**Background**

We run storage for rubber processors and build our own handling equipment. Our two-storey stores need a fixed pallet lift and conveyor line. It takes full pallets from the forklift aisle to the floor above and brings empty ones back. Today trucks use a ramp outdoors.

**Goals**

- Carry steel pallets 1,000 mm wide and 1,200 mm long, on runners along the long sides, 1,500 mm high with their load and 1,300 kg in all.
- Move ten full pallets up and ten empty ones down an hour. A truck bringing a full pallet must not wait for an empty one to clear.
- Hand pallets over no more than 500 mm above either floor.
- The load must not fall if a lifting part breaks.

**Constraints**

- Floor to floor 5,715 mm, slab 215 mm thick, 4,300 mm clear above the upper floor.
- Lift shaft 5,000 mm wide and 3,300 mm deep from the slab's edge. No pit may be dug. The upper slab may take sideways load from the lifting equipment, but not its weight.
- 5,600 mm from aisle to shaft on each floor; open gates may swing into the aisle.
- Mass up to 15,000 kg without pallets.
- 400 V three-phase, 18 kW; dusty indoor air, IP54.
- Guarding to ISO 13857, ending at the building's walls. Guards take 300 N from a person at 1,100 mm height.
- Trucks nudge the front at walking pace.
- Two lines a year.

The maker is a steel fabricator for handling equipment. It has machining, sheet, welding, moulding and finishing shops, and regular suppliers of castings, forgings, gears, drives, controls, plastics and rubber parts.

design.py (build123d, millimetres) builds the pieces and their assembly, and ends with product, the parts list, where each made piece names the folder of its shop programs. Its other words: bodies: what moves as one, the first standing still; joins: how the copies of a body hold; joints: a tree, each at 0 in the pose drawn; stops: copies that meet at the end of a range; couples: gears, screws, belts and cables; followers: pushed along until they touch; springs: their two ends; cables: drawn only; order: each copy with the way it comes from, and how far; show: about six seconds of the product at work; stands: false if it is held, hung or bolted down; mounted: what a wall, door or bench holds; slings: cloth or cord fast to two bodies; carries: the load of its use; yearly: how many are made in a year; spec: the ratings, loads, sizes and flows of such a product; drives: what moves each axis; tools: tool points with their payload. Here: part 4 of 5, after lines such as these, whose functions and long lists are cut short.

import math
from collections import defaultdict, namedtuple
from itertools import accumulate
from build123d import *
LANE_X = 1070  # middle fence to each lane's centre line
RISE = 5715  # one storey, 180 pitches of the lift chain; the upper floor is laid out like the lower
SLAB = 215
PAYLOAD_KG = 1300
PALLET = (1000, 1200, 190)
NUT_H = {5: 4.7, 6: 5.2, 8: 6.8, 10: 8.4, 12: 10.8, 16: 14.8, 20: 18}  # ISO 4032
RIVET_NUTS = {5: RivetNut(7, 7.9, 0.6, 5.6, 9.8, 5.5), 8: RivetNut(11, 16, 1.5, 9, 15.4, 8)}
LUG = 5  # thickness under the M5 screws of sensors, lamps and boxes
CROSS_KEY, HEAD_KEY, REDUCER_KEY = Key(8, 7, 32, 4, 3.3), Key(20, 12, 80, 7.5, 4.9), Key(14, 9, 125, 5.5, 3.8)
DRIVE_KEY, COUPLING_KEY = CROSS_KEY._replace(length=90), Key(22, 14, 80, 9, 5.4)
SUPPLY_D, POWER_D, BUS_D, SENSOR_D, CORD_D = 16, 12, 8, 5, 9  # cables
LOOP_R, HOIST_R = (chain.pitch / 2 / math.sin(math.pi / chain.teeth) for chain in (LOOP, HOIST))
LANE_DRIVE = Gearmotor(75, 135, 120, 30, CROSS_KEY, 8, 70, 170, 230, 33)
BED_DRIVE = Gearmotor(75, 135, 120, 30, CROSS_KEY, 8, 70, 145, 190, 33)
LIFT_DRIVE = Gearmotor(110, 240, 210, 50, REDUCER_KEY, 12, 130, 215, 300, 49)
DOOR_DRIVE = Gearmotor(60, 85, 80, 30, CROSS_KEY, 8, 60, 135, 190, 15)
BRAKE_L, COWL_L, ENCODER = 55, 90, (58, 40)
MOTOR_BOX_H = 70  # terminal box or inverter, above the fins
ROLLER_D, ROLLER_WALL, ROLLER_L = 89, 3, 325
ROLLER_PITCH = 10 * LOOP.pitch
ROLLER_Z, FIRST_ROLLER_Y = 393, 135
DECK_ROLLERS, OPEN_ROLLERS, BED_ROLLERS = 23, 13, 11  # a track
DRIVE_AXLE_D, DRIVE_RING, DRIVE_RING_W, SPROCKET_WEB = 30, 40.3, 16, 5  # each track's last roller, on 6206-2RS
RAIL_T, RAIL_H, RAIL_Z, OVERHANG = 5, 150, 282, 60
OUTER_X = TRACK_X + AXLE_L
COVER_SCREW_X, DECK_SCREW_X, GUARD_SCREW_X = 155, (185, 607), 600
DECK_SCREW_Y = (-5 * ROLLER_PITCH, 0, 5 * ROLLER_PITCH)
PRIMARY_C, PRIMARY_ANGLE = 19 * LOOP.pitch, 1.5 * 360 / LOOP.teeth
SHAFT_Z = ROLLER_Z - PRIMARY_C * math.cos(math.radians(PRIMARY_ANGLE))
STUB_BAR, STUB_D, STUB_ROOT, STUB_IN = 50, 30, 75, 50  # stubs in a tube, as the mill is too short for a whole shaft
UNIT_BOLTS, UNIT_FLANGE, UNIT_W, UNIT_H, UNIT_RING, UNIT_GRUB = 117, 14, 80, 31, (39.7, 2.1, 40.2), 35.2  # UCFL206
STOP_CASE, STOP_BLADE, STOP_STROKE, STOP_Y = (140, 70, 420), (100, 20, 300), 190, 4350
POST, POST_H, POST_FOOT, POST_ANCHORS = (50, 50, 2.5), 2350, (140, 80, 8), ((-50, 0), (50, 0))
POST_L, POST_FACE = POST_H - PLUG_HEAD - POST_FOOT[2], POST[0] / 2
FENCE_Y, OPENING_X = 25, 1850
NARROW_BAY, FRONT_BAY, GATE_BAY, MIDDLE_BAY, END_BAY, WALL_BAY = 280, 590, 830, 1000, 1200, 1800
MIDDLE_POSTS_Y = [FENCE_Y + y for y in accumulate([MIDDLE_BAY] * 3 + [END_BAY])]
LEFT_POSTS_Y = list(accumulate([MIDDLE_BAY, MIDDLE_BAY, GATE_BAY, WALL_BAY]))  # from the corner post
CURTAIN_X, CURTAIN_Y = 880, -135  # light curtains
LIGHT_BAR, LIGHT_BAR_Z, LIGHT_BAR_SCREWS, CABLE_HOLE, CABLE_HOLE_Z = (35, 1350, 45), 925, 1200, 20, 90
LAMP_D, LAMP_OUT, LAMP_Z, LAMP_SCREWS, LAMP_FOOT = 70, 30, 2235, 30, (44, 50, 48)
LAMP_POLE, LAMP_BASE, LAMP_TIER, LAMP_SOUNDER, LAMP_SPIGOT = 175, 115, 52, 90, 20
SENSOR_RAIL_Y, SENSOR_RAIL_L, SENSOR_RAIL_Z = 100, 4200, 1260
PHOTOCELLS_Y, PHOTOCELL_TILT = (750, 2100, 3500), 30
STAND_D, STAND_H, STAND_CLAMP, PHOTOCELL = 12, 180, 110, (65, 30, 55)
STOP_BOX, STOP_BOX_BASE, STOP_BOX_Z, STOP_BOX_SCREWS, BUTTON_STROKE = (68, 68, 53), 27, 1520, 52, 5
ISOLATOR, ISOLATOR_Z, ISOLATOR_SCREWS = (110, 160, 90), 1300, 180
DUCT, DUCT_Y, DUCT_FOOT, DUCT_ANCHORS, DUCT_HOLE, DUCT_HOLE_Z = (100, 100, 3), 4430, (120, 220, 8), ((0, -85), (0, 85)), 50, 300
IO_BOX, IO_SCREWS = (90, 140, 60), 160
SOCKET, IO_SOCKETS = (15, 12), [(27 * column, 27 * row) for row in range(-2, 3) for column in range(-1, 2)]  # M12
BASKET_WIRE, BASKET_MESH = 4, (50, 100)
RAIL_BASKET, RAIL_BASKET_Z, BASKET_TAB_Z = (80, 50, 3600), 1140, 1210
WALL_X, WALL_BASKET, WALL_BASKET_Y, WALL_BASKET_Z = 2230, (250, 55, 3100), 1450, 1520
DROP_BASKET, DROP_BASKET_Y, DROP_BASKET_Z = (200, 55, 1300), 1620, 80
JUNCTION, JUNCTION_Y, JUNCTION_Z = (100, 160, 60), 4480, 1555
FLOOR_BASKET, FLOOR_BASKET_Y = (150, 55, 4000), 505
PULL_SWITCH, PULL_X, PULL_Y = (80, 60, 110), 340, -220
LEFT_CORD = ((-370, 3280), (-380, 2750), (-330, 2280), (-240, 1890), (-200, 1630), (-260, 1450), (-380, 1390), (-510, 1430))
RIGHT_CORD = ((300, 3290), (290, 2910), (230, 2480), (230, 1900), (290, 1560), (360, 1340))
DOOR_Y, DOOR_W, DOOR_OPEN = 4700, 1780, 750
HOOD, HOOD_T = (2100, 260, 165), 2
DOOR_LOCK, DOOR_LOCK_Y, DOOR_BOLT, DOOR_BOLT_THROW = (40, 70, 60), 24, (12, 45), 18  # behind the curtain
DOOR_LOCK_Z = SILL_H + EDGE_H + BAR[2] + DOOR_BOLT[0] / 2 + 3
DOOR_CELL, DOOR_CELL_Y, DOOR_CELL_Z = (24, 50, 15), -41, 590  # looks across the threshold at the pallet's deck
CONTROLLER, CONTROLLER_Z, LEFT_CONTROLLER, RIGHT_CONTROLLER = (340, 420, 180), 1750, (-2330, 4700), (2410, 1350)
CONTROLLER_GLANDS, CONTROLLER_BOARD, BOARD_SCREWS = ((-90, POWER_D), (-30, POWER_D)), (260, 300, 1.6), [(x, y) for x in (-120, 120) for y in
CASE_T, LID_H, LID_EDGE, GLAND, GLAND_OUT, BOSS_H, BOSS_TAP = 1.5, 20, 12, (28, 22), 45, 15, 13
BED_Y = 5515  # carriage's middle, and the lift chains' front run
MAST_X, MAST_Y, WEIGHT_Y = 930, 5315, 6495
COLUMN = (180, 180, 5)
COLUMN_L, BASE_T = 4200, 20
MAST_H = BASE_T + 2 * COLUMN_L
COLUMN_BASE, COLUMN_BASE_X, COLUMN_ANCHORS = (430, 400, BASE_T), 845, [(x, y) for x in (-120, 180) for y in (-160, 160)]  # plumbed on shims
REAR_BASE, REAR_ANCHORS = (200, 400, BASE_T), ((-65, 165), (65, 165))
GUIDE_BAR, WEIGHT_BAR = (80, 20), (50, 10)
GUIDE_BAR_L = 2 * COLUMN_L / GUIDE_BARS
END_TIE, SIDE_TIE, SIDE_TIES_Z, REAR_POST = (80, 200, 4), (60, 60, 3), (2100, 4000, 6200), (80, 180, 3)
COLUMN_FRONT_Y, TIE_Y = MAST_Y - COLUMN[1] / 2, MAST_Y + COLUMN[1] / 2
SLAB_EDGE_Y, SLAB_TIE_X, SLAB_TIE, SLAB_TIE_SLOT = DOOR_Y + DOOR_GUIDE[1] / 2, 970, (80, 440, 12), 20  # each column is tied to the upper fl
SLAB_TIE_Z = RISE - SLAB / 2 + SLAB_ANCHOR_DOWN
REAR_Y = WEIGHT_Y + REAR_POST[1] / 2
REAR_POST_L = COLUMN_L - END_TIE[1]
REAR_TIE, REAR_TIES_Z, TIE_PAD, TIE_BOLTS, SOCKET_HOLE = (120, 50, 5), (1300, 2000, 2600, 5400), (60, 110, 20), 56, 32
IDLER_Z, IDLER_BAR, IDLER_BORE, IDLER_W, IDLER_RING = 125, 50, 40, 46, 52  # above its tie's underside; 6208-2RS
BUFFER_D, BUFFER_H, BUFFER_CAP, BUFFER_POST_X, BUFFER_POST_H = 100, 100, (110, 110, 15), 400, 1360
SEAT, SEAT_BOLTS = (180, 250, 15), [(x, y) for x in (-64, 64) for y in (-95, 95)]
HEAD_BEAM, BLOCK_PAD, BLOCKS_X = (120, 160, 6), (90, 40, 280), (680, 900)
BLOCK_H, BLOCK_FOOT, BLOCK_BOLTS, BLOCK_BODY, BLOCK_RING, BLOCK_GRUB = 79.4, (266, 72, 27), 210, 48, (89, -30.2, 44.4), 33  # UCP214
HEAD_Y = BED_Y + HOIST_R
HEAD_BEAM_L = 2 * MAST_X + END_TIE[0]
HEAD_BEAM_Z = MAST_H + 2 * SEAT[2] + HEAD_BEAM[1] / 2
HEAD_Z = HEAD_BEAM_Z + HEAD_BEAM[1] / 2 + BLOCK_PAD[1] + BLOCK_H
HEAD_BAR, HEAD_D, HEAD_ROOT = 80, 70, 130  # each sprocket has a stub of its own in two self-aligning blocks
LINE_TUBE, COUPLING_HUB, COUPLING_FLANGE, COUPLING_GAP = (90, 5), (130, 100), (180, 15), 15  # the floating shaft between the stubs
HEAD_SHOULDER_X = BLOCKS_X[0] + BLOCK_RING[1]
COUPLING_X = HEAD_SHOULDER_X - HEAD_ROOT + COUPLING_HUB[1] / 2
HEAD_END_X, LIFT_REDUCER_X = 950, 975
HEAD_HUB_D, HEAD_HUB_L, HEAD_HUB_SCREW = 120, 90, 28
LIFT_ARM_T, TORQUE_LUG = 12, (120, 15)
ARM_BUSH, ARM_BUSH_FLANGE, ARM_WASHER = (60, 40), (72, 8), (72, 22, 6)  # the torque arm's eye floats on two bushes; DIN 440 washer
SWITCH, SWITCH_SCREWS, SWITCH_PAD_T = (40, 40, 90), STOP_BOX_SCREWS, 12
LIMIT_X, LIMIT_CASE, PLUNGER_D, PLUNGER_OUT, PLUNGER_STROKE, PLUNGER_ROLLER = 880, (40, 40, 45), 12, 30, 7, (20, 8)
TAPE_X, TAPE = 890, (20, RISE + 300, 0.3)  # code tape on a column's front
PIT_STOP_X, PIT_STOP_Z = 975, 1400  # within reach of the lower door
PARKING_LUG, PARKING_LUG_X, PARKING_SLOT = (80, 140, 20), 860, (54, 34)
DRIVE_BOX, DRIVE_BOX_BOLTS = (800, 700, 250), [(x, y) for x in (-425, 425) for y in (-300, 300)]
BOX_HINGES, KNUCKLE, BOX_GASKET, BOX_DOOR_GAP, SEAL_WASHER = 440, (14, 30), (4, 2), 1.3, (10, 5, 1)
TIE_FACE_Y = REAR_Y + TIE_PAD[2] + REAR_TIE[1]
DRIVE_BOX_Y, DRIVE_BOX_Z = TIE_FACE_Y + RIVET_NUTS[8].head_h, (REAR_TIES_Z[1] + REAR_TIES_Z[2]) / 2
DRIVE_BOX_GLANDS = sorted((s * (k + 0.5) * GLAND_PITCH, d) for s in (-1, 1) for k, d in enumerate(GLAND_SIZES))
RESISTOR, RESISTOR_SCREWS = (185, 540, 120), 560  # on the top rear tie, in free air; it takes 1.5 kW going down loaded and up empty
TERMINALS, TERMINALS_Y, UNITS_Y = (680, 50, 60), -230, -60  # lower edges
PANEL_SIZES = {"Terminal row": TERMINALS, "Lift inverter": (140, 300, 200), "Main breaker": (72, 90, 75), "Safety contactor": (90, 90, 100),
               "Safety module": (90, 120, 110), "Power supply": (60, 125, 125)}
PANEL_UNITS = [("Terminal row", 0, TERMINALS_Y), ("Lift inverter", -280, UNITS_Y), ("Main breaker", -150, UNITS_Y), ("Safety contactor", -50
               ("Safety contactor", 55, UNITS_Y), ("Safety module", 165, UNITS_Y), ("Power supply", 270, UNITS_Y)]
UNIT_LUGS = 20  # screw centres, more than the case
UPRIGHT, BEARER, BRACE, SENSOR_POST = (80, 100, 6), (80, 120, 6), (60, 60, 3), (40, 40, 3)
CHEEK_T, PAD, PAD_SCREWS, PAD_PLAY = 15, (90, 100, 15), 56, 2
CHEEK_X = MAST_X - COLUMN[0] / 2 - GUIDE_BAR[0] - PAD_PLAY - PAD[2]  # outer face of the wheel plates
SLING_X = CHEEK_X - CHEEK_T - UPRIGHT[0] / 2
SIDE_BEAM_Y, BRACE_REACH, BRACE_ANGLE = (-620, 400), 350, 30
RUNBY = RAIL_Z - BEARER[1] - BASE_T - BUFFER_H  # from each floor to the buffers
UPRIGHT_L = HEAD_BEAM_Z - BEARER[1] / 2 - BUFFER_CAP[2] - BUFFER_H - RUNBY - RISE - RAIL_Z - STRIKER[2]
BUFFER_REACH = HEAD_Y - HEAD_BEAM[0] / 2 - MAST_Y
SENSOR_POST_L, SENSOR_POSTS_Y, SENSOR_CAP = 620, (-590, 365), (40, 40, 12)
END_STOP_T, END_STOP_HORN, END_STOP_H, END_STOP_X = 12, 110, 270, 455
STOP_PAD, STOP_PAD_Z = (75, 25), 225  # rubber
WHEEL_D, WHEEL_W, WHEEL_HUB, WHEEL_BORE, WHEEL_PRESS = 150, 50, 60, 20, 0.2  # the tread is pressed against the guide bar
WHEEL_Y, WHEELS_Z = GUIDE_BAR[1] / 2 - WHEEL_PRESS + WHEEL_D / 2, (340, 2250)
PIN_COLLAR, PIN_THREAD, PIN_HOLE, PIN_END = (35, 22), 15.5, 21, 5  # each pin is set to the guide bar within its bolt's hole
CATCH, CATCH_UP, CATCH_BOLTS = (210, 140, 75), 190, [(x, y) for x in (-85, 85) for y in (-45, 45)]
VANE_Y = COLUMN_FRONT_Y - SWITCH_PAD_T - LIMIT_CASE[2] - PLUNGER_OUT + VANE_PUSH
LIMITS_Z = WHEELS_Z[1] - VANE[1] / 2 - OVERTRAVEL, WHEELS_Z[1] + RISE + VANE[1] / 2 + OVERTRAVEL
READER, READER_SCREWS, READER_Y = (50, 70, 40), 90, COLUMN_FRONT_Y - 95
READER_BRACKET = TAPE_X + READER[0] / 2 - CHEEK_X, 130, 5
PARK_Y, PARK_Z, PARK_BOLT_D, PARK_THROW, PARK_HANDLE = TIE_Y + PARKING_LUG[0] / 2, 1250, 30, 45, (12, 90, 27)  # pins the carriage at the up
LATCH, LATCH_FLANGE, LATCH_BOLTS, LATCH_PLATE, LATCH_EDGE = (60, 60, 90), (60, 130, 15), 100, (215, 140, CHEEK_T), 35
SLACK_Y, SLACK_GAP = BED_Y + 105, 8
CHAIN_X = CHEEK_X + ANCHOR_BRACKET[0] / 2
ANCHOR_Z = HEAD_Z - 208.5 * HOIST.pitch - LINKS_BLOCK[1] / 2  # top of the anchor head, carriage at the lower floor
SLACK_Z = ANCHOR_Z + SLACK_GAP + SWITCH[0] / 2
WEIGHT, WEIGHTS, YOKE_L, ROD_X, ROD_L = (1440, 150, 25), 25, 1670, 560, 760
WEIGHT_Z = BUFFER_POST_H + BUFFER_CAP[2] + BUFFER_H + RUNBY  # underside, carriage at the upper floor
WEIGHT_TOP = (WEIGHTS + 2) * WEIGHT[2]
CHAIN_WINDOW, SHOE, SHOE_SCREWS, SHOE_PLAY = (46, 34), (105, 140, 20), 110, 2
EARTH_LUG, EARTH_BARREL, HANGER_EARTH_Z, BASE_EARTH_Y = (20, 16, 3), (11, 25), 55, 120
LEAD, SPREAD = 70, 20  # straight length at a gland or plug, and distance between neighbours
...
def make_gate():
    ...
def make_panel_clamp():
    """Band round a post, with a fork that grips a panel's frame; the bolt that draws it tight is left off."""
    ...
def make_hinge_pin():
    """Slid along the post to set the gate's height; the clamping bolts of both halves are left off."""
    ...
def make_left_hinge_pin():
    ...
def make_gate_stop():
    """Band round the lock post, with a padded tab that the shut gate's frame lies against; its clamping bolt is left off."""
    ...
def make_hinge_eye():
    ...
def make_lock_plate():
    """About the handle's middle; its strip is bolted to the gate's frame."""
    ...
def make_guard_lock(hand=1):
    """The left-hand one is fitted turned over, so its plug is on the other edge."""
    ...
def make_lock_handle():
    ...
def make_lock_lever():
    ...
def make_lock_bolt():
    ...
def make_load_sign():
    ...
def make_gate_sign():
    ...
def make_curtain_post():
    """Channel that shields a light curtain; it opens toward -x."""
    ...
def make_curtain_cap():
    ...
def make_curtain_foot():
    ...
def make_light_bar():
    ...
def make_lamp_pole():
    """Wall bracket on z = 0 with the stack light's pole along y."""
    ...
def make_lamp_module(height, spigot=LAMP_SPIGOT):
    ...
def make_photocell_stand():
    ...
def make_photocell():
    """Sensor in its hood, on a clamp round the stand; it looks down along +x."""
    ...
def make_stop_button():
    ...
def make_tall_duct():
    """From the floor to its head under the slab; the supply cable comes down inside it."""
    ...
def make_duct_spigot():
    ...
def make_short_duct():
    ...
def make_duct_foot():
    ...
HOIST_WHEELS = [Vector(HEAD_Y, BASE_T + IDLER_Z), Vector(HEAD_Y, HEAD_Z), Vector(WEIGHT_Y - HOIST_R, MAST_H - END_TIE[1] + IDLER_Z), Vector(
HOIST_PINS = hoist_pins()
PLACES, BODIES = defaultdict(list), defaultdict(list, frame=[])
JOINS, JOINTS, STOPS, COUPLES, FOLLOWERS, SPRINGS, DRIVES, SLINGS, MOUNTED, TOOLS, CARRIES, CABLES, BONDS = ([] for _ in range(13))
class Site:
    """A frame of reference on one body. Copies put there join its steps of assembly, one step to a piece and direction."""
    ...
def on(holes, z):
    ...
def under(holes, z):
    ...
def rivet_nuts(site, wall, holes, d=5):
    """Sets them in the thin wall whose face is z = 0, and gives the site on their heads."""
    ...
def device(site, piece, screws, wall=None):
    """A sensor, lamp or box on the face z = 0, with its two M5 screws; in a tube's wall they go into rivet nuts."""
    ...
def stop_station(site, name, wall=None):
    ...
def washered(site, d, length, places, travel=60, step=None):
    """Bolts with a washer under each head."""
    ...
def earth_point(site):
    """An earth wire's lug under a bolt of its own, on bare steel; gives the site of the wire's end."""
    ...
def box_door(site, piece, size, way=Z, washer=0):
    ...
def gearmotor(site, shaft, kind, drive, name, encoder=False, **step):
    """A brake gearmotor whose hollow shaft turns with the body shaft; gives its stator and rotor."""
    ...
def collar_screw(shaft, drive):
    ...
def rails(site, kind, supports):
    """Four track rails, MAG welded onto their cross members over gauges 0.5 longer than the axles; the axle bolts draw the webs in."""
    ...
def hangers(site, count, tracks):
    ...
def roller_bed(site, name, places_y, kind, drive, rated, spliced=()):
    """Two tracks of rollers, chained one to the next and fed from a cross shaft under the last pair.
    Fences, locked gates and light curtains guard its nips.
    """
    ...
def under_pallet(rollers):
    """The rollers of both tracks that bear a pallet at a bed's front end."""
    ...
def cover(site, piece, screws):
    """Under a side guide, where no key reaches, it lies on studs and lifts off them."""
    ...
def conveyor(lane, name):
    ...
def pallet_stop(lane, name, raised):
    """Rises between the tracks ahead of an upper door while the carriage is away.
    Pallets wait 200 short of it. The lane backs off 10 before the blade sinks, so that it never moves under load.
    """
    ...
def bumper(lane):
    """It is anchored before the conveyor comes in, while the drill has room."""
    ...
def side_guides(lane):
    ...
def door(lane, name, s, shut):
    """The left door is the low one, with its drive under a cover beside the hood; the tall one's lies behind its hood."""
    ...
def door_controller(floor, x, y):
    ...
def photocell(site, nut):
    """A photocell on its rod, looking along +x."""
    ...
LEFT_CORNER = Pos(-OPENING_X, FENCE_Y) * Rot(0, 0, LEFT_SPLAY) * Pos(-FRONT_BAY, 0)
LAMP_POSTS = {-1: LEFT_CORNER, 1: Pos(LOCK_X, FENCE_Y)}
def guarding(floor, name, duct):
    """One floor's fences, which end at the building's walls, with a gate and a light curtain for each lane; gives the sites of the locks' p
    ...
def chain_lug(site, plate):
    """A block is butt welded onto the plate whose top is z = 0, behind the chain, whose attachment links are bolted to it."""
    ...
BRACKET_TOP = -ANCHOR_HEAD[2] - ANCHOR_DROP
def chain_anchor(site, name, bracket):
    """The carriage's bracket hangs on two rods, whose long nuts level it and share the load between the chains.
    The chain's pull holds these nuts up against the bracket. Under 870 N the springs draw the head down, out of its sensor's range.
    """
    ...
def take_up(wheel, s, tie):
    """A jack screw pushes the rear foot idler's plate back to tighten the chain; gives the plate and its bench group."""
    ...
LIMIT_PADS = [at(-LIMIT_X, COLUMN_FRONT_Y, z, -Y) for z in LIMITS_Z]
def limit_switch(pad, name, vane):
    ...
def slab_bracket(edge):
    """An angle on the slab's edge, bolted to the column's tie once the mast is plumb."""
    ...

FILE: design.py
def mast_side(lane, name, s, hand):
    """Column, rear post and ties, MAG welded into one side frame; the drive is on the side hand, away from the other lift."""
    x, out = s * MAST_X, X * s
    shop = lane.aside("mast side")
    base, rear_base = shop.at(Pos(s * COLUMN_BASE_X, MAST_Y)).side(s), shop.at(Pos(x, WEIGHT_Y))
    feet = base.put("Column base"), rear_base.put("Rear base")
    lower = shop.put("Column", Pos(x, MAST_Y, BASE_T), weld=feet[0])
    columns = lower, shop.put("Column", Pos(x, MAST_Y, BASE_T + COLUMN_L), step="upper column", weld=lower)
    foot_tie = shop.put("Foot tie", at(x, TIE_Y, BASE_T + END_TIE[1] / 2, Y), weld=[lower, feet[1]])
    posts, bars = [foot_tie], []
    for k, behind in enumerate((columns[:1], columns, columns[1:])):
        place = Pos(x - s * (COLUMN[0] + GUIDE_BAR[0]) / 2, MAST_Y, BASE_T + k * GUIDE_BAR_L)
        bars.append(shop.put("Guide bar", place, -out, step=("guide bar", k), weld=[*behind, *bars[-1:]]))
    for k in range(2):
        z = BASE_T + END_TIE[1] + k * REAR_POST_L
        posts.append(shop.put("Rear post", Pos(x, WEIGHT_Y, z), step=("rear post", k), weld=posts[-1]))
        shop.put("Weight bar", Pos(x - s * (REAR_POST[0] + WEIGHT_BAR[0]) / 2, WEIGHT_Y, z), -out, step=("weight bar", k), weld=posts[-1])
    top_tie = shop.put("Top tie", at(x, TIE_Y, MAST_H - END_TIE[1] / 2, Y), weld=[columns[1], posts[2]])
    ties = [shop.put("Side tie", at(x, TIE_Y, z, Y), out, weld=[columns[z > COLUMN_L], posts[1 + (z > COLUMN_L)]]) for z in SIDE_TIES_Z]
    hang = shop.at(Pos(x, FESTOON_Y, SIDE_TIES_Z[1] + SIDE_TIE[1] / 2))
    if s < 0:
        hang.put("Switch pad", weld=ties[1])
    for z in REAR_TIES_Z:
        shop.put("Tie pad", at(x, REAR_Y, z, Y), Y, weld=posts[1 + (z > COLUMN_L)])
    for place, column in zip(LIMIT_PADS * (s < 0), columns):
        shop.put("Switch pad", place, -Y, weld=column)
    pit = shop.at(at(s * PIT_STOP_X, COLUMN_FRONT_Y, PIT_STOP_Z, -Y))
    if s != hand:
        pit.put("Switch pad", weld=lower)
    edge = shop.at(Pos(s * SLAB_TIE_X, SLAB_EDGE_Y, SLAB_TIE_Z))
    edge.put("Slab tie", way=-Y, weld=columns[1])
    shop.put("Parking lug", at(s * PARKING_LUG_X, PARK_Y, RISE + PARK_Z, X), Y, weld=columns[1])
    cap = shop.put("Column cap", Pos(x, MAST_Y, MAST_H), weld=columns[1])
    shop.put("Seat plate", Pos(x, HEAD_Y, MAST_H), weld=top_tie)
    if s == hand:
        shop.put("Torque lug", at(s * (LIFT_REDUCER_X - LIFT_ARM_T - ARM_BUSH_FLANGE[1]), MAST_Y, HEAD_Z, -out), weld=cap)
    idlers = []
    for wheel, tie in zip(HOIST_WHEELS, (foot_tie, None, top_tie, foot_tie)):
        if tie:
            seat = min(HOIST_PINS, key=lambda pin: (pin - wheel).length) - wheel
            hub = shop.at(at(s * CHAIN_X, wheel.X, wheel.Y, -out, Vector(0, seat.X, seat.Y)))
            sliding = wheel is HOIST_WHEELS[-1]
            if sliding:
                tie, bench = take_up(shop.at(Pos(0, wheel.X, wheel.Y)), s, tie)
                hub = hub.within(bench)
            pin = hub.put("Take up pin" if sliding else "Idler pin", Pos(0, 0, -IDLER_W / 2), travel=200, weld=tie)
            turning = hub.joint(f"idler {len(PLACES['Idler']) + 1}", "hinge", Z * s)
            idlers.append((turning.body, turning.put("Idler")))
            hub.put("Idler bearing", step="Idler")
            hub.put("Idler circlip", Pos(0, 0, IDLER_W / 2), snap=pin)
    if s < 0:
        device(hang.at(Pos(0, 0, SWITCH_PAD_T)), "Cable grip", SWITCH_SCREWS)
    else:
        shop.put("Code tape", at(TAPE_X, COLUMN_FRONT_Y, WHEELS_Z[1] + RISE / 2, -Y), -Y, glue=columns)
    if s != hand:
        stop_station(pit.at(Pos(0, 0, SWITCH_PAD_T)), name + " pit")
    base.put("Buffer", Pos(SLING_X - COLUMN_BASE_X, 0, BASE_T))
    MOUNTED.extend(feet)
    for hole in COLUMN_ANCHORS:
        base.within(lane).stage().anchor("Anchor M20", [hole], COLUMN_BASE)
    rear_base.within(lane).anchor("Anchor M20", REAR_ANCHORS, REAR_BASE)
    return idlers, bars


def carriage(car, name, bars):
    """A welded sling with its roller bed; the wheels run on both faces of the guide bars."""
    shop = car.aside("carriage", travel=MAST_H)
    z, inner = RAIL_Z - BEARER[1] / 2, SLING_X - UPRIGHT[0] / 2
    bearers = [shop.put("Bearer", at(-inner, y, z, X)) for y in (MAST_Y, 2 * BED_Y - MAST_Y)]
    bed, uprights, brackets = shop.at(Pos(0, BED_Y)), {}, {}
    for s in SIDES:
        x, out = s * SLING_X, X * s
        beam = shop.put("Side beam", at(x, BED_Y + SIDE_BEAM_Y[0], z, Y), out, weld=bearers)
        uprights[s] = shop.put("Upright", Pos(x, MAST_Y, RAIL_Z), weld=beam)
        foot = Pos(x, MAST_Y + UPRIGHT[1] / 2 + BRACE_REACH, RAIL_Z)
        shop.put("Brace", foot * Rot(BRACE_ANGLE, 0, 0) * Rot(0, 0, 90), out, weld=[beam, uprights[s]])
        plates = [shop.put(piece, at(s * (CHEEK_X - CHEEK_T / 2), MAST_Y, height, X), out, weld=uprights[s]) for piece, height in zip(("Lower wheel plate", "Upper wheel plate"), WHEELS_Z)]
        brackets[s] = bed.put("Anchor bracket", Pos(s * CHAIN_X, 0, ANCHOR_Z + BRACKET_TOP), out, weld=plates[1])
        if s < 0:
            vane = shop.put("Switch vane", at(-CHEEK_X, VANE_Y, WHEELS_Z[1], -X, -Z), out, weld=plates[1])
        else:
            shop.put("Reader bracket", at(CHEEK_X + READER_BRACKET[0] / 2, READER_Y, WHEELS_Z[1], -Y), out, weld=plates[1])
        shop.put("Latch plate", at(s * (CHEEK_X - CHEEK_T / 2) - CHEEK_T / 2, PARK_Y + LATCH_EDGE - LATCH_PLATE[0] / 2, PARK_Z, X), out, weld=uprights[s])
        for y in SENSOR_POSTS_Y * (s < 0):
            post = bed.put("Sensor post", Pos(x, y, RAIL_Z), weld=beam)
            bed.put("Sensor cap", Pos(x, y, RAIL_Z + SENSOR_POST_L), weld=post)
    shop.put("Bearer", at(-inner, MAST_Y, RAIL_Z + UPRIGHT_L - BEARER[1] / 2, X), travel=200, step="top beam", weld=list(uprights.values()))
    tracks = rails(bed, "Bed", bearers)
    hangers(bed, BED_ROLLERS, tracks)
    for s in SIDES:
        bed.put("End stop", at(0, (bed_length(BED_ROLLERS) + END_STOP_T) / 2, RAIL_Z, Y * -s), Y, weld=tracks[s])
        shop.put("Striker plate", Pos(s * SLING_X, MAST_Y, RAIL_Z + UPRIGHT_L), weld=uprights[s])
    links = {s: chain_anchor(bed.at(Pos(s * CHAIN_X, 0, ANCHOR_Z)), f"{name} chain anchor {'LR'[s > 0]}", brackets[s]) for s in SIDES}
    motor, rollers = roller_bed(bed, name + " carriage rollers", rollers_y(BED_ROLLERS), "Bed", BED_DRIVE, 115)
    for s in SIDES:
        out = X * s
        cover(bed.side(s), "Bed chain guard", [(GUARD_SCREW_X, y) for y in DECK_SCREW_Y])
        bed.put("Stop pad", at(s * END_STOP_X, bed_length(BED_ROLLERS) / 2, RAIL_Z + STOP_PAD_Z, -Y), -Y)
        for height in WHEELS_Z:
            plate = shop.at(at(s * CHEEK_X, MAST_Y, height, out))
            plate.put("Side pad")
            for piece, z in (("Pad sleeve", 0), ("Bolt M8x25", PAD[2])):
                plate.screw(piece, on([(a * PAD_SCREWS / 2, 0) for a in SIDES], z))
            for a in SIDES:
                pin = plate.at(Pos(a * WHEEL_Y, 0, PIN_COLLAR[1]))
                shank = pin.put("Wheel pin")
                washered(plate, 12, 30, under([(a * WHEEL_Y, 0)], -CHEEK_T), 104, shank)
                rolling = pin.joint(f"guide wheel {len(PLACES['Guide wheel']) + 1}", "hinge", Z)
                wheel = rolling.put("Guide wheel", Pos(0, 0, WHEEL_HUB / 2))
                COUPLES.append({"follows": rolling.body, "drive": car.body, "between": [wheel, bars[s]], "friction": True})
                pin.put("Wheel bearing", Pos(0, 0, WHEEL_HUB / 2), step="Guide wheel")
                pin.put("Wheel circlip", Pos(0, 0, WHEEL_HUB), snap=shank)
        catch = shop.at(at(s * CHEEK_X, MAST_Y, WHEELS_Z[0] + CATCH_UP, out))
        catch.put("Safety catch")
        catch.screw("Bolt M12x35", under(CATCH_BOLTS, -CHEEK_T), 150)
        device(shop.at(at(s * CHEEK_X, SLACK_Y, SLACK_Z, out, Z)), "Proximity switch", SWITCH_SCREWS)
        latch = shop.at(at(s * CHEEK_X, PARK_Y, PARK_Z, out))
        bolt = latch.joint(f"{name} parking bolt {'LR'[s > 0]}", "slide", Z, range=[0, PARK_THROW])
        JOINTS[-1]["holds_by"] = [latch.put("Parking latch"), bolt.put("Parking bolt", step="Parking latch")]  # the unit's own detent
        latch.screw("Bolt M12x30", under(pair(LATCH_BOLTS), -CHEEK_T), 150, "latch bolts")
    device(shop.at(at(TAPE_X, READER_Y, WHEELS_Z[1], Y)), "Position reader", READER_SCREWS)
    for y in SENSOR_POSTS_Y:
        photocell(bed.at(Pos(-SLING_X, y, RAIL_Z + SENSOR_POST_L + SENSOR_CAP[2])), False)
    device(bed.at(at(-SLING_X - SENSOR_POST[0] / 2, SENSOR_POSTS_Y[1], RAIL_Z + SENSOR_POST_L / 2, -X)), "Carriage box", IO_SCREWS, post)
    TOOLS.append({"on": bearers[0], "at": bed.point(0, 0, ROLLER_Z + ROLLER_D / 2), "payload_kg": PAYLOAD_KG})
    CARRIES.append({"on": under_pallet(rollers), "newtons": PAYLOAD_KG * 9.81})
    return motor, links, vane


def counterweight(weight):
    shop, t = weight.aside("counterweight", Y), WEIGHT[2]
    foot = shop.put("Yoke")
    for k in range(1, WEIGHTS + 1):
        shop.put("Weight plate", Pos(0, 0, k * t), step=("plate", k))
    top = shop.aside("top yoke")
    yoke = top.put("Yoke", Pos(0, 0, WEIGHT_TOP - t))
    rods = [(s * ROD_X, 0) for s in SIDES]
    shop.screw("Tie rod", on(rods, (WEIGHT_TOP + ROD_L) / 2), ROD_L)
    for k in range(2):
        shop.screw("Nut M20", on(rods, WEIGHT_TOP + k * NUT_H[20]) + under(rods, -k * NUT_H[20]), step=("rod nuts", k))
    for s in SIDES:
        for z in (0, WEIGHT_TOP - t):
            shoe = weight.side(s).at(at(CHAIN_X, 0, z, -Z))
            shoe.put("Weight shoe", way=-X, travel=50)
            shoe.screw("Shoe sleeve", on(pair(SHOE_SCREWS), 0))
            shoe.screw("Bolt M10x40", on(pair(SHOE_SCREWS), SHOE[2]))
    return foot, {s: chain_lug(top.at(Pos(s * CHAIN_X, 0, WEIGHT_TOP)), yoke) for s in SIDES}


def lift(lane, name, hand, height):
    """One of a handed pair of lifts, with its carriage at the given height above the lower floor."""
    idlers, bars = {}, {}
    for s in SIDES:
        idlers[s], lengths = mast_side(lane, name, s, hand)
        bars[s] = lengths[int(height / GUIDE_BAR_L)]
    for s in SIDES:
        slab_bracket(lane.at(Pos(s * SLAB_TIE_X, SLAB_EDGE_Y, SLAB_TIE_Z)))
    travel = [-height - RUNBY, RISE - height + RUNBY]
    car = lane.at(Pos(0, 0, height)).at(Pos(0, BED_Y)).joint(name + " lift", "slide", Z, range=travel).at(Pos(0, -BED_Y))
    bed_motor, car_links, vane = carriage(car, name, bars)
    for place, level in zip(LIMIT_PADS, ("lower", "upper")):
        limit_switch(lane.at(place * Pos(0, 0, SWITCH_PAD_T)), f"{name} {level} limit", vane)
    weight = lane.at(Pos(0, WEIGHT_Y, WEIGHT_Z + RISE - height)).joint(name + " counterweight", "slide", -Z, range=travel)
    yoke, weight_links = counterweight(weight)
    for s in SIDES:
        spot = lane.at(Pos(s * BUFFER_POST_X, WEIGHT_Y))
        stand = spot.aside("buffer post", Y)
        MOUNTED.append(stand.put("Duct foot"))  # the same plate as under the cable ducts
        stand.put("Buffer cap", Pos(0, 0, BUFFER_POST_H), weld=stand.put("Buffer post", Pos(0, 0, DUCT_FOOT[2]), weld=MOUNTED[-1]))
        buffer = stand.put("Buffer", Pos(0, 0, BUFFER_POST_H + BUFFER_CAP[2]))
        spot.anchor("Anchor M10", DUCT_ANCHORS, DUCT_FOOT)
    ties = [lane.put("Rear tie", at(-MAST_X - REAR_POST[0] / 2, TIE_FACE_Y - REAR_TIE[1] / 2, z, X, -Z), Y) for z in REAR_TIES_Z]
    STOPS.append({"joint": car.body, "at": travel[1], "between": [yoke, buffer]})
    lane.screw("Bolt M12x20", [at(s * MAST_X, REAR_Y + TIE_PAD[2] + REAR_TIE[2], z + dz, Y) for s in SIDES for z in REAR_TIES_Z for _, dz in pair(TIE_BOLTS)], 80)

    head = lane.at(Pos(0, HEAD_Y, HEAD_Z)).aside("head")
    pad_z = -BLOCK_H - BLOCK_PAD[1] / 2
    beam = head.put("Head beam", at(-HEAD_BEAM_L / 2, 0, HEAD_BEAM_Z - HEAD_Z, X))
    for s in SIDES:
        head.put("Head beam cap", at(s * HEAD_BEAM_L / 2, 0, HEAD_BEAM_Z - HEAD_Z, X * s), X * s, weld=beam)
        head.put("Seat plate", Pos(s * MAST_X, 0, MAST_H + SEAT[2] - HEAD_Z), -Z, weld=beam)
        arm = head.at(at(s * SLING_X, -HEAD_BEAM[0] / 2, HEAD_BEAM_Z - HEAD_Z, -Y))
        tip = arm.at(at(0, -BEARER[1] / 2, BUFFER_REACH, -Y))
        tip.put("Buffer cap", weld=arm.put("Buffer arm", weld=beam))
        for x in BLOCKS_X:
            head.put("Block pad", at(s * x, -BLOCK_PAD[2] / 2, pad_z, Y), weld=beam)
        tip.put("Buffer", Pos(0, 0, BUFFER_CAP[2]))
        seat = lane.at(Pos(s * MAST_X, HEAD_Y, MAST_H))
        seat.screw("Bolt M16x55", under(SEAT_BOLTS, 0))
        seat.screw("Lock nut M16", on(SEAT_BOLTS, 2 * SEAT[2]), 30, "head nuts")
    bench = head.aside("head shaft")
    shaft = bench.joint(name + " head shaft", "hinge", -X)
    shaft.put("Line shaft", at(out=X, along=-Y))
    for s in SIDES:
        out = X * s
        keyed = shaft.aside("keyed stub", out, 2 * COUPLING_HUB[1])
        keyed.put("Motor stub" if s == hand else "Head stub", at(s * HEAD_SHOULDER_X, 0, 0, out, -Y))
        keyed.put("Coupling key", at(s * COUPLING_X, COUPLING_KEY.depth - HEAD_BAR / 2, 0, -Y), -Y)
        shaft.screw("Head hub screw", [at(s * COUPLING_X, COUPLING_HUB[0] / 2, 0, Y)], step="coupling screws")
        for x in BLOCKS_X:
            block = at(s * x, 0, 0, out)
            bench.put("Pillow block", block, out, 600, ("block", x))
            shaft.put("Pillow block ring", block * Rot(0, 0, 180), out, 600, ("block", x))
            shaft.at(block).screw("Block screw", [at(0, HEAD_D / 2 + 12, BLOCK_GRUB, Y)], step=("block screw", x))
            washered(head, 20, 60, on([(s * x, y) for _, y in pair(BLOCK_BOLTS)], BLOCK_FOOT[2] - BLOCK_H), 80, "blocks")
            if x == BLOCKS_X[0]:
                shaft.put("Head key", at(s * CHAIN_X, HEAD_KEY.depth - HEAD_D / 2, 0, -Y), -Y)
                sprocket = shaft.put("Head sprocket", at(s * CHAIN_X, 0, 0, out, -Y), out, 500)
                shaft.screw("Head hub screw", [at(s * (CHAIN_X + HEAD_HUB_SCREW), HEAD_HUB_D / 2, 0, Y)])
        chain = lane.put("Lift chain", at(s * CHAIN_X, 0, 0, X), None)
        if s < 0:
            COUPLES.append({"follows": shaft.body, "drive": car.body, "ratio": math.degrees(1 / HOIST_R), "between": [sprocket, car_links[s]], "belt": chain})
            COUPLES.append({"follows": weight.body, "drive": shaft.body, "ratio": math.radians(HOIST_R), "between": [weight_links[s], sprocket], "belt": chain})
        COUPLES.extend({"follows": body, "drive": shaft.body, "between": [idler, sprocket], "belt": chain} for body, idler in idlers[s])
    shaft.put("Reducer key", at(hand * (LIFT_REDUCER_X + LIFT_DRIVE.width / 2), REDUCER_KEY.depth - LIFT_DRIVE.bore / 2, 0, -Y), -Y)
    outer, inward = hand * (LIFT_REDUCER_X + LIFT_DRIVE.width), X * -hand
    motor, hub = head.at(at(outer, 0, 0, inward, Y)).aside("lift drive", -Z), shaft.at(at(outer, 0, 0, inward, -Y))
    by = gearmotor(motor, hub, "Lift", LIFT_DRIVE, name + " lift", True)
    arm, eye = motor.at(Pos(0, 0, LIFT_DRIVE.width)).side(-1), [(HEAD_Y - MAST_Y, 0)]
    arm.put("Lift torque arm")
    arm.screw("Bolt M12x35", on(square(LIFT_DRIVE.square), LIFT_ARM_T))
    collar_screw(hub.within(head), LIFT_DRIVE)
    arm.screw("Arm bush", under(eye, 0) + on(eye, LIFT_ARM_T))
    arm.screw("Arm sleeve", on(eye, -ARM_BUSH_FLANGE[1]))
    arm.within(lane).screw("Arm washer", under(eye, -ARM_BUSH_FLANGE[1]))
    arm.within(lane).screw("Bolt M20x80", under(eye, -ARM_BUSH_FLANGE[1] - ARM_WASHER[2]), 100)
    arm.within(lane).screw("Lock nut M20", on(eye, LIFT_ARM_T + ARM_BUSH_FLANGE[1] + TORQUE_LUG[1]))
    DRIVES.append({"joint": car.body, "by": by, "rated": 12400, "peak": 24800, "speed": 300, "brake": True})

    for z, tie in zip(REAR_TIES_Z[1:3], ties[1:3]):
        rivet_nuts(lane.at(at(0, TIE_FACE_Y, z, Y)), tie, [(x, 0) for x, _ in DRIVE_BOX_BOLTS[::2]], 8)
    device(lane.at(at(0, TIE_FACE_Y, REAR_TIES_Z[-1], Y, Z)), "Braking resistor", RESISTOR_SCREWS, ties[-1])
    earth = earth_point(lane.at(Pos(math.copysign(MAST_X, lane.point()[0]), WEIGHT_Y + BASE_EARTH_Y, BASE_T)))
    box = lane.at(at(0, DRIVE_BOX_Y, DRIVE_BOX_Z, Y))
    box.put("Box gasket", Pos(0, 0, DRIVE_BOX[2]), glue=box.put("Drive box"))
    box.screw("Bolt M8x25", on(DRIVE_BOX_BOLTS, LUG), 300, "box bolts")
    for piece, x, y in PANEL_UNITS:
        device(box.at(Pos(x, y + PANEL_SIZES[piece][1] / 2, BOSS_H)), piece, PANEL_SIZES[piece][1] + UNIT_LUGS)
    box_door(box, "Drive box door", DRIVE_BOX, Y, SEAL_WASHER[2])
    return dict(lane=lane, car=car, bed_motor=bed_motor, motor=motor, box=box, earth=earth)


def loaded_pallet(car, door):
    """A pallet of rubber that stands on a carriage's rollers."""
    pallet = car.at(Pos(0, BED_Y + (bed_length(BED_ROLLERS) - PALLET[1]) / 2 - STOP_PAD[1], ROLLER_Z + ROLLER_D / 2))
    pallet = pallet.joint("pallet", "slide", -Y, range=[0, DOOR_Y], after={door: DOOR_OPEN}, loose=True)
    pallet.put("Rubber load", Pos(0, 0, PALLET[2]), -Y, 2 * PALLET[1], rests=pallet.put("Pallet", way=-Y, travel=2 * PALLET[1]))


LINE = Site(Location(), "frame", {})
HANDS = {-1: "left", 1: "right"}
FLOORS = {"lower": LINE, "upper": LINE.at(Pos(0, 0, RISE))}
LIFTS = {s: lift(LINE.at(Pos(s * LANE_X, 0)).stage(), hand, s, RISE * (s < 0)) for s, hand in reversed(HANDS.items())}
loaded_pallet(LIFTS[-1]["car"], "upper left door")
LANES = {(level, s): floor.at(Pos(s * LANE_X, 0)) for level, floor in FLOORS.items() for s in HANDS}
for s, hand in HANDS.items():
    pallet_stop(LANES["upper", s], hand + " pallet stop", STOP_STROKE * (s > 0))
for lane in LANES.values():
    bumper(lane.stage())
LANE_MOTORS = {(level, s): conveyor(lane, f"{level} {HANDS[s]} rollers") for (level, s), lane in LANES.items()}
DOOR_MOTORS = {(level, s): door(lane, f"{level} {HANDS[s]} door", s, (level, s) == ("upper", 1)) for (level, s), lane in LANES.items()}
CONTROLLERS = {(level, s): door_controller(FLOORS[level], *(RIGHT_CONTROLLER if s > 0 else LEFT_CONTROLLER)) for level, s in LANES}
for lane in LANES.values():
    side_guides(lane.stage())
LOCK_PLUGS = {level: guarding(floor.stage(), level, duct) for (level, floor), duct in zip(FLOORS.items(), ("Tall duct", "Short duct"))}
MOUNTED.append(LINE.put("Wall basket", at(WALL_X, WALL_BASKET_Y, WALL_BASKET_Z, Y, -Z), -X))
MOUNTED.append(LINE.put("Drop basket", at(WALL_X, DROP_BASKET_Y, DROP_BASKET_Z, along=Y), -X))
MOUNTED.append(LINE.put("Junction box", at(WALL_X - BASKET_WIRE, JUNCTION_Y, JUNCTION_Z, -X), -X))
MOUNTED.extend(LINE.put("Pull switch", Pos(s * PULL_X, PULL_Y, RISE - SLAB), -Z) for s in SIDES)


# ======== Cables; the ties that hold them to posts, frames and trays are left off

def cable(d, corners, finish="black rubber"):
    """Straight runs from corner to corner, with bends of four diameters' radius where the runs are long enough."""
    corners = [c for c, before in zip(corners, [None] + corners) if not before or (c[1] - before[1]).length > 1]
    through = []
    for k, ((first, a), (second, b)) in enumerate(zip(corners, corners[1:])):
        way, bend = (b - a).normalized(), min(4 * d, (b - a).length / 2 - 0.5)
        for body, point in ((first, a + way * bend * (k > 0)), (second, b - way * bend * (k < len(corners) - 2))):
            through.append([body, [round(v, 1) for v in point], [round(v, 3) for v in way]])
    CABLES.append({"d": d, "finish": finish, "through": through})


def pull_cord(s, shape):
    points = [Vector(s * PULL_X, PULL_Y, RISE - SLAB - PULL_SWITCH[2] - 30)] + [Vector(x, PULL_Y, z) for x, z in shape]
    ways = [(b - a).normalized() for a, b in zip(points[:1] + points, points[1:] + points[-1:])]
    CABLES.append({"d": CORD_D, "finish": "red plastic", "through": [["frame", list(p), list(way)] for p, way in zip(points, ways)]})


def from_drive_box(s, d, z, *legs):
    """Out through the next free gland of its size, counted from the middle of the line, and down to z; legs are in the lane's coordinates."""
    x = next(x for x, size in FREE_GLANDS[s] if size == d)
    FREE_GLANDS[s].remove((x, d))
    return LIFTS[s]["lane"].route((s * x, DRIVE_BOX_Y + GLAND_OUT, DRIVE_BOX_Z + TERMINALS_Y), (Z, z), *legs)


def trunk(level, s, k, d):
    """From a drive box along the gap between the masts, up a column to the upper floor, and out between the doors."""
    n, z = k + 3 * (level == "upper"), TRUNK_Z + k * SPREAD
    climb = [(Y, MAST_Y + k * SPREAD), (Z, RISE + z)] * (level == "upper")
    end = Vector(s * TRUNK_X, TRUNK_Y + (1 - k) * SPREAD, z)
    return from_drive_box(s, d, TRUNK_Z + n * SPREAD, (X, s * (TRUNK_X - LANE_X)), *climb), end


SOCKET_X = DUCT[0] / 2 + RIVET_NUTS[5].head_h + IO_BOX[2] + SOCKET[1]


def plug_in(level, s, d, run):
    """Leads a cable on into the next free socket of its lane's remote I/O box."""
    y, z = FREE_SOCKETS[level, s].pop(0)
    front = s * (SOCKET_X + LEAD + y / 2), run[-1][1].Y, RAIL_BASKET_Z + z
    cable(d, run + FLOORS[level].route(front, (Y, DUCT_Y + y), (X, s * SOCKET_X)))


def bond(axis, earth, motor, drive):
    """A roller bed's own earth wire, from its motor's earth terminal."""
    terminal = axis.find(motor, drive.reach + 0.1 * drive.motor_l, *motor_gland(drive)[1:])
    cable(BUS_D, axis.route(axis.find(earth), (X, terminal.X), (Y, 0), (Z, terminal.Z), (Y, terminal.Y)), "green plastic")


def wire_drives(level, s):
    floor, controller = FLOORS[level], CONTROLLERS[level, s]
    run, end = trunk(level, s, 0, POWER_D)
    plug = floor.find(LANE_MOTORS[level, s], LANE_DRIVE.reach + LANE_DRIVE.motor_l / 2, 0, (LANE_DRIVE.width + LANE_DRIVE.motor_d) / 2 + MOTOR_BOX_H)
    cable(POWER_D, run + floor.route(end, (X, plug.X + LEAD + SPREAD), (Y, plug.Y), (Z, plug.Z), (X, plug.X)))

    mains, motor = (floor.find(controller, x, -CONTROLLER_BOARD[1] / 2, GLAND_OUT) for x, _ in CONTROLLER_GLANDS)
    low, wall = WALL_BASKET_Z - LEAD, WALL_X - SPREAD
    plug = floor.find(DOOR_MOTORS[level, s], *motor_gland(DOOR_DRIVE))
    run, end = trunk(level, s, 1, POWER_D)
    if s > 0:
        cable(POWER_D, run + floor.route(end, (X, wall), (Z, low), (Y, mains.Y), (X, mains.X), (Z, mains.Z)), "grey rubber")
        along = (Z, low - SPREAD), (X, wall)
        if level == "lower":
            cable(POWER_D, floor.route(motor, *along, (Y, JUNCTION_Y), (Z, JUNCTION_Z - JUNCTION[1] / 2)), "grey rubber")
            motor, along = (wall, JUNCTION_Y + JUNCTION[0] / 2, JUNCTION_Z), ()
        cable(POWER_D, floor.route(motor, *along, (Y, end.Y + SPREAD), (Z, plug.Z - 2 * LEAD), (Y, plug.Y + LEAD), (X, plug.X), (Z, plug.Z), (Y, plug.Y)), "grey rubber")
    else:
        cable(POWER_D, run + floor.route(end, (X, mains.X)) + floor.route(mains, (Z, low))[::-1], "grey rubber")
        cable(POWER_D, floor.route(motor, (Z, low), (X, -LANE_X - HOOD[0] / 2), (Z, plug.Z - 3 * LEAD)) + floor.route(plug, (Z, plug.Z - 3 * LEAD))[::-1], "grey rubber")

    run, end = trunk(level, s, 2, BUS_D)
    front = X, s * (SOCKET_X + LEAD)
    plug_in(level, s, BUS_D, run + floor.route(end, front))
    if level == "upper":
        case = Vector(s * (LANE_X - STOP_CASE[0] / 2), STOP_Y, CROSSING_Z)
        plug_in(level, s, BUS_D, floor.route(case, front))
    else:
        switch = Vector(s * PULL_X, PULL_Y + PULL_SWITCH[1] / 2, RISE - SLAB - SPREAD)
        plug_in(level, s, SENSOR_D, floor.route(switch, (Y, 0), (X, s * (DUCT[0] / 2 + SPREAD)), (Y, DUCT_Y - LEAD), (Z, SENSOR_RAIL_Z + LEAD), front))
    jamb = LANE_X - DOOR_W / 2
    lock = Vector(s * (jamb + DOOR_LOCK[0] / 2), DOOR_Y + DOOR_LOCK_Y + DOOR_LOCK[2], DOOR_LOCK_Z)
    plug_in(level, s, SENSOR_D, floor.route(lock, (Y, lock.Y + 2 * SPREAD), (X, s * TRUNK_X), (Y, TRUNK_Y - 2 * SPREAD), front))
    cell = Vector(s * (jamb + DOOR_CELL[2] / 2), DOOR_Y + DOOR_CELL_Y - DOOR_CELL[0] / 2, DOOR_CELL_Z)
    plug_in(level, s, SENSOR_D, floor.route(cell, (Y, TRUNK_Y - 3 * SPREAD)))


def wire_sensors(level, s):
    """Each lead runs along the tray under its side's sensor rail, to a socket of its own."""
    floor, tray_end = FLOORS[level], MIDDLE_POSTS_Y[-1] + LEAD
    beside = s * (3 * POST_FACE + 2 * SENSOR_D)
    for k, y in enumerate(PHOTOCELLS_Y):
        cell = Vector(beside, y, SENSOR_RAIL_Z + POST_FACE + STAND_CLAMP - PHOTOCELL[2] / 2)
        plug_in(level, s, SENSOR_D, floor.route(cell, (Z, RAIL_BASKET_Z + (k + 2) * 2 * SENSOR_D), (Y, tray_end)))
    box = Vector(s * (POST_FACE + STOP_BOX_BASE / 2), MIDDLE_POSTS_Y[2] + SPREAD, STOP_BOX_Z - STOP_BOX[1] / 2)
    plug_in(level, s, SENSOR_D, floor.route(box, (Z, box.Z - LEAD), (X, beside), (Z, RAIL_BASKET_Z + RAIL_BASKET[1]), (Y, tray_end)))

    lamp = floor.find(floor.at(LAMP_POSTS[s]), 18, -POST_FACE - 2 * LUG, LAMP_Z + LAMP_SCREWS + LAMP_FOOT[1])
    leads = [(lamp, (Z, POST_H + SPREAD), (Y, lamp.Y + POST[1] + 2 * LUG + 2 * SENSOR_D), (Z, CROSSING_Z))]
    for a in SIDES:
        x = s * LANE_X + a * CURTAIN_X
        leads.append(((x + a * SPREAD / 2, CURTAIN_Y, LIGHT_BAR_Z - LIGHT_BAR[1] / 2), (Z, CABLE_HOLE_Z), (X, x + a * LEAD)))
    leads.append((floor.find(LOCK_PLUGS[level][s]), (Z, CROSSING_Z), (X, lamp.X - s * 2 * LEAD)))
    for k, lead in enumerate(leads):
        x = s * (DUCT[0] / 2 + (k + 1) * (SENSOR_D + 2))
        plug_in(level, s, SENSOR_D, floor.route(*lead, (Y, FLOOR_BASKET_Y - k * 2 * SENSOR_D), (Z, 3 * BASKET_WIRE), (X, x), (Z, RAIL_BASKET_Z + 2 * SENSOR_D), (Y, tray_end)))

def wire_supply():
    """Down the tall duct and through the floor tray to the isolator, and from there to each drive box."""
    for k, s in enumerate((0, *SIDES)):
        gland = LINE.find(LINE.at(LEFT_CORNER), -POST_FACE - (k + 0.6) * GLAND[0], LEFT_POSTS_Y[0] + POST_FACE + SUPPLY_D, ISOLATOR_Z - ISOLATOR[1] / 2)
        tray, stack = Vector(k * SUPPLY_D - OPENING_X - FRONT_BAY / 2, FLOOR_BASKET_Y + (k + 1) * SUPPLY_D, BASKET_WIRE + SUPPLY_D / 2), (2 - k) * SUPPLY_D
        run = LINE.route(gland, (Z, SUPPLY_D + stack), (X, tray.X))
        run += LINE.route(tray, (X, SUPPLY_X), (Z, CROSSING_Z + LEAD + stack), (Y, FLOOR_BASKET_Y + 3 * LEAD + stack), (Z, SUPPLY_D / 2 + stack), (Y, SUPPLY_Y + k * SPREAD))
        end = run[-1][1]
        if s:
            middle = s * SUPPLY_D * 0.6
            cable(SUPPLY_D, from_drive_box(s, SUPPLY_D, DUCT_HOLE_Z, (X, middle - s * LANE_X), (Y, end.Y), (Z, end.Z)) + run[::-1])
        else:
            cable(SUPPLY_D, run + LINE.route(end, (X, 0), (Z, DUCT_HOLE_Z), (Y, DUCT_Y), (Z, RISE - SLAB)))


UNDER_BOX = DRIVE_BOX_Z - DRIVE_BOX[1] / 2 - GLAND[1] - LEAD


def wire_mast(s):
    lane, motor, box = (LIFTS[s][key] for key in ("lane", "motor", "box"))
    switches = [(-1, LIMIT_X + LIMIT_CASE[0] / 2, z) for z in LIMITS_Z] + [(-s, PIT_STOP_X + STOP_BOX[0] / 2, PIT_STOP_Z)]
    for k, (a, x, z) in enumerate(switches):
        outside, y = a * (MAST_X + COLUMN[0] / 2 + SENSOR_D), COLUMN_FRONT_Y - SWITCH_PAD_T - (3 - k) * 2 * SENSOR_D
        cable(SENSOR_D, from_drive_box(s, SENSOR_D, UNDER_BOX - (k + 2) * SPREAD, (X, outside), (Z, SIDE_TIES_Z[0] - (k + 1) * SPREAD), (Y, y), (Z, z), (X, a * x)))
    encoder = (LIFT_DRIVE.reach + LIFT_DRIVE.motor_l + COWL_L + ENCODER[1], 0, LIFT_DRIVE.width / 2)
    for k, (d, spot) in enumerate(((POWER_D, motor_gland(LIFT_DRIVE)), (BUS_D, encoder))):
        plug = lane.find(motor, *spot)
        cable(d, from_drive_box(s, d, UNDER_BOX - k * SPREAD, (X, s * (MAST_X + k * SPREAD)), (Z, plug.Z), (X, plug.X), (Y, plug.Y)), "orange rubber")
    cable(POWER_D, from_drive_box(s, POWER_D, UNDER_BOX - 5 * SPREAD, (X, s * (MAST_X - SPREAD)), (Z, REAR_TIES_Z[-1]), (X, s * RESISTOR[1] / 2)))
    lug = lane.find(LIFTS[s]["earth"])
    cable(BUS_D, from_drive_box(s, BUS_D, DUCT_HOLE_Z + LEAD, (X, lug.X), (Y, lug.Y), (Z, lug.Z)), "green plastic")
    for _, x, y in PANEL_UNITS[1:]:
        cable(POWER_D, box.route((x + SPREAD, TERMINALS_Y + TERMINALS[1], GLAND_OUT), (Y, y)))


def wire_carriage(s):
    lane, car = LIFTS[s]["lane"], LIFTS[s]["car"]
    box = Vector(-SLING_X - (SENSOR_POST[0] + IO_BOX[2]) / 2, BED_Y + SENSOR_POSTS_Y[1], RAIL_Z + SENSOR_POST_L / 2)
    top, bottom, front = box + Z * IO_BOX[1] / 2, box - Z * IO_BOX[1] / 2, box - Y * IO_BOX[0] / 2
    cable(SUPPLY_D, from_drive_box(s, SUPPLY_D, REAR_TIES_Z[0] + 4 * LEAD, (X, -MAST_X - LEAD - SPREAD / 2), (Z, SIDE_TIES_Z[1] + LEAD), (Y, FESTOON_Y), (X, FESTOON_X), (Z, box.Z + RISE / 2)))
    cable(SUPPLY_D, car.route(box - X * IO_BOX[2] / 2, (X, FESTOON_X), (Z, box.Z - 2 * LEAD))[::-1])
    hanging = CABLES.pop()
    CABLES[-1]["through"] += hanging["through"]

    plug = car.find(LIFTS[s]["bed_motor"], *motor_gland(BED_DRIVE))
    cable(POWER_D, car.route(bottom + (Y - X / 2) * SPREAD, (Z, SHAFT_Z - LEAD), (X, CHEEK_X), (Z, plug.Z + LEAD), (X, plug.X), (Y, plug.Y), (Z, plug.Z)))
    cell_z = RAIL_Z + SENSOR_POST_L + SENSOR_CAP[2] + STAND_CLAMP
    for k, y in enumerate(SENSOR_POSTS_Y):
        cell = Vector(-SLING_X - STAND_D - 1, BED_Y + y, cell_z)
        cable(SENSOR_D, car.route(cell, (X, box.X), (Z, top.Z)) if k else car.route(cell, (X, box.X), (Z, top.Z + LEAD), (Y, box.Y - SPREAD), (Z, top.Z)))
    catch = Vector(CHEEK_X + SPREAD / 2, MAST_Y + CATCH[0] / 2, WHEELS_Z[0] + CATCH_UP)
    start = Vector(-catch.X, front.Y, catch.Z)
    cable(SENSOR_D, car.route(start, (Y, catch.Y)))
    cable(SENSOR_D, car.route(bottom, (Z, SHAFT_Z - LEAD), (X, catch.X), (Z, catch.Z), (Y, catch.Y)))
    latch = (Z, PARK_Z - 2 * LEAD), (Y, PARK_Y)
    cable(SENSOR_D, car.route((-catch.X, top.Y + SPREAD, top.Z), *latch, (X, -CHAIN_X), (Z, PARK_Z - LATCH[1] / 2)))
    cable(SENSOR_D, car.route(bottom - Y * SPREAD, (Z, SHAFT_Z - LEAD), (X, catch.X), *latch, (X, CHAIN_X), (Z, PARK_Z - LATCH[1] / 2)))
    ends = [((X, a * catch.X), (Y, SLACK_Y), (Z, SLACK_Z + SWITCH[0] / 2)) for a in SIDES]
    ends.append(((X, OUTER_X), (Y, READER_Y + READER[2] / 2), (X, TAPE_X), (Z, WHEELS_Z[1] + READER[1] / 2)))
    for k, end in enumerate(ends, 1):
        cable(SENSOR_D, car.route(front + Z * k * SPREAD, (Y, BED_Y + BRACE_REACH / 2 + k * SPREAD), (Z, top.Z + 5 * LEAD), (X, -SLING_X), (Y, MAST_Y + UPRIGHT[1] / 2 + k * 2 * SENSOR_D),
                                  (Z, RAIL_Z + UPRIGHT_L + SENSOR_D), *end))


FREE_GLANDS = {s: list(DRIVE_BOX_GLANDS) for s in SIDES}
FREE_SOCKETS = {lane: list(IO_SOCKETS) for lane in LANES}
for bed in BONDS:
    bond(*bed)
for level, s in LANES:
    wire_drives(level, s)
    wire_sensors(level, s)
for s, shape in zip(SIDES, (LEFT_CORD, RIGHT_CORD)):
    wire_mast(s)
    wire_carriage(s)
    pull_cord(s, shape)
wire_supply()
cable(SENSOR_D, from_drive_box(-1, SENSOR_D, UNDER_BOX - 6 * SPREAD) + from_drive_box(1, SENSOR_D, UNDER_BOX - 6 * SPREAD)[::-1], "yellow plastic")  # links the safety modules


def copies(name, piece):
    return [place * piece for place in PLACES[name]]


if __name__ == "__main__":
    assembly = Compound(children=[
        *copies("Cross member", make_cross_member()),  # Cross member
        *copies("Leg", make_leg()),  # Leg
        *copies("Deck inner rail", make_deck_inner_rail()),  # Deck inner rail
        *copies("Deck outer rail", make_deck_outer_rail()),  # Deck outer rail
        *copies("Open inner rail", make_open_inner_rail()),  # Open inner rail
        *copies("Open outer rail", make_open_outer_rail()),  # Open outer rail
        *copies("Hanger", make_hanger()),  # Hanger
        *copies("Hanger tie", make_hanger_tie()),  # Hanger tie
        *copies("Fishplate", make_fishplate()),  # Fishplate
        *copies("Torque post", make_torque_post()),  # Torque post
        *copies("Torque arm", make_torque_arm()),  # Torque arm
        *copies("Leg plate", make_leg_plate()),  # Leg plate
        *copies("Slotted deck", make_slotted_deck()),  # Slotted deck
        *copies("Front centre cover", make_front_centre_cover()),  # Front centre cover
        *copies("Rear centre cover", make_rear_centre_cover()),  # Rear centre cover
        *copies("Lane chain guard", make_lane_chain_guard()),  # Lane chain guard
        *copies("Entry strip", make_entry_strip()),  # Entry strip
        *copies("Left entry strip", make_left_entry_strip()),  # Left entry strip
        *copies("Cross tube", make_cross_tube()),  # Cross tube
        *copies("Idle stub", make_idle_stub()),  # Idle stub
        *copies("Drive stub", make_drive_stub()),  # Drive stub
        *copies("Roller", make_roller()),  # Roller
        *copies("Roller axle", make_roller_axle()),  # Roller axle
        *copies("Drive roller", make_drive_roller()),  # Drive roller
        *copies("Drive roller axle", make_roller_axle(DRIVE_AXLE_D, DRIVE_RING, DRIVE_RING_W, SPROCKET_WEB)),  # Drive roller axle
        *copies("Chain loop", make_chain_loop(ROLLER_PITCH)),  # Chain loop
        *copies("Primary chain", make_chain_loop(PRIMARY_C)),  # Primary chain
        *copies("Drive sprocket", make_drive_sprocket()),  # Drive sprocket
        *copies("Flange bearing", make_flange_bearing()),  # Flange bearing
        *copies("Flange bearing ring", make_inner_ring(UNIT_RING, STUB_D, 6, UNIT_GRUB)),  # Flange bearing ring
        *copies("Lane reducer", make_reducer(LANE_DRIVE)),  # Lane reducer
        *copies("Lane reducer output", make_reducer_output(LANE_DRIVE)),  # Lane reducer output
        *copies("Lane stator", make_stator(LANE_DRIVE)),  # Lane stator
        *copies("Lane rotor", make_rotor(LANE_DRIVE)),  # Lane rotor
        *copies("Lane brake", make_brake(LANE_DRIVE)),  # Lane brake
        *copies("Levelling foot", make_levelling_foot()),  # Levelling foot
        *copies("Pallet stop", make_pallet_stop()),  # Pallet stop
        *copies("Stop blade", make_stop_blade()),  # Stop blade
        *copies("Bumper plate", make_bumper_plate()),  # Bumper plate
        *copies("Bumper post", make_bumper_post()),  # Bumper post
        *copies("Bumper beam", make_bumper_beam()),  # Bumper beam
        *copies("Bumper cap", make_bumper_cap()),  # Bumper cap
        *copies("Side guide", make_side_guide()),  # Side guide
        *copies("Guide nose", make_guide_nose()),  # Guide nose
        *copies("Left guide nose", make_left_guide_nose()),  # Left guide nose
        *copies("Guide post", make_guide_post()),  # Guide post
        *copies("Guide arm", make_guide_arm()),  # Guide arm
        *copies("Guide foot", make_guide_foot()),  # Guide foot
        *copies("Gusset", make_gusset()),  # Gusset
        *copies("Foot gusset", make_foot_gusset()),  # Foot gusset
        *copies("Fence post", make_fence_post()),  # Fence post
        *copies("Middle post", make_middle_post()),  # Middle post
        *copies("Lamp post", make_lamp_post()),  # Lamp post
        *copies("Lock post", make_lock_post()),  # Lock post
        *copies("Side lock post", make_side_lock_post()),  # Side lock post
        *copies("Isolator post", make_isolator_post()),  # Isolator post
        *copies("Rail post", make_rail_post()),  # Rail post
        *copies("Stop post", make_stop_post()),  # Stop post
        *copies("Post foot", make_post_foot()),  # Post foot
        *copies("Run foot", make_run_foot()),  # Run foot
        *copies("Post fin", make_foot_gusset()),  # Post fin
        *copies("Sign post", make_sign_post()),  # Sign post
        *copies("Sign spacer", make_sign_spacer()),  # Sign spacer
        *copies("Sensor rail", make_sensor_rail()),  # Sensor rail
        *copies("Curtain post", make_curtain_post()),  # Curtain post
        *copies("Curtain cap", make_curtain_cap()),  # Curtain cap
        *copies("Curtain foot", make_curtain_foot()),  # Curtain foot
        *copies("Tall duct", make_tall_duct()),  # Tall duct
        *copies("Duct spigot", make_duct_spigot()),  # Duct spigot
        *copies("Short duct", make_short_duct()),  # Short duct
        *copies("Duct foot", make_duct_foot()),  # Duct foot
        *copies("Lock plate", make_lock_plate()),  # Lock plate
        *copies("Load sign", make_load_sign()),  # Load sign
        *copies("Gate sign", make_gate_sign()),  # Gate sign
        *copies("Panel 280", make_panel(NARROW_BAY)),  # Panel 280
        *copies("Panel 590", make_panel(FRONT_BAY)),  # Panel 590
        *copies("Panel 1000", make_panel(MIDDLE_BAY)),  # Panel 1000
        *copies("Panel 1200", make_panel(END_BAY)),  # Panel 1200
        *copies("Panel 1800", make_panel(WALL_BAY)),  # Panel 1800
        *copies("Gate", make_gate()),  # Gate
        *copies("Post plug", make_post_plug()),  # Post plug
        *copies("Panel clamp", make_panel_clamp()),  # Panel clamp
        *copies("Hinge pin", make_hinge_pin()),  # Hinge pin
        *copies("Left hinge pin", make_left_hinge_pin()),  # Left hinge pin
        *copies("Hinge eye", make_hinge_eye()),  # Hinge eye
        *copies("Gate stop", make_gate_stop()),  # Gate stop
        *copies("Guard lock", make_guard_lock()),  # Guard lock
        *copies("Left guard lock", make_guard_lock(-1)),  # Left guard lock
        *copies("Lock handle", make_lock_handle()),  # Lock handle
        *copies("Lock lever", make_lock_lever()),  # Lock lever
        *copies("Lock bolt", make_lock_bolt()),  # Lock bolt
        *copies("Lock stop button", make_stop_button()),  # Lock stop button
        *copies("Light curtain sender", make_light_bar()),  # Light curtain sender
        *copies("Light curtain receiver", make_light_bar()),  # Light curtain receiver
        *copies("Lamp pole", make_lamp_pole()),  # Lamp pole
        *copies("Lamp base", make_lamp_module(LAMP_BASE)),  # Lamp base
        *copies("Green lamp", make_lamp_module(LAMP_TIER)),  # Green lamp
        *copies("Red lamp", make_lamp_module(LAMP_TIER)),  # Red lamp
        *copies("Amber lamp", make_lamp_module(LAMP_TIER)),  # Amber lamp
        *copies("Sounder", make_lamp_module(LAMP_SOUNDER, 0)),  # Sounder
        *copies("Photocell stand", make_photocell_stand()),  # Photocell stand
        *copies("Photocell", make_photocell()),  # Photocell
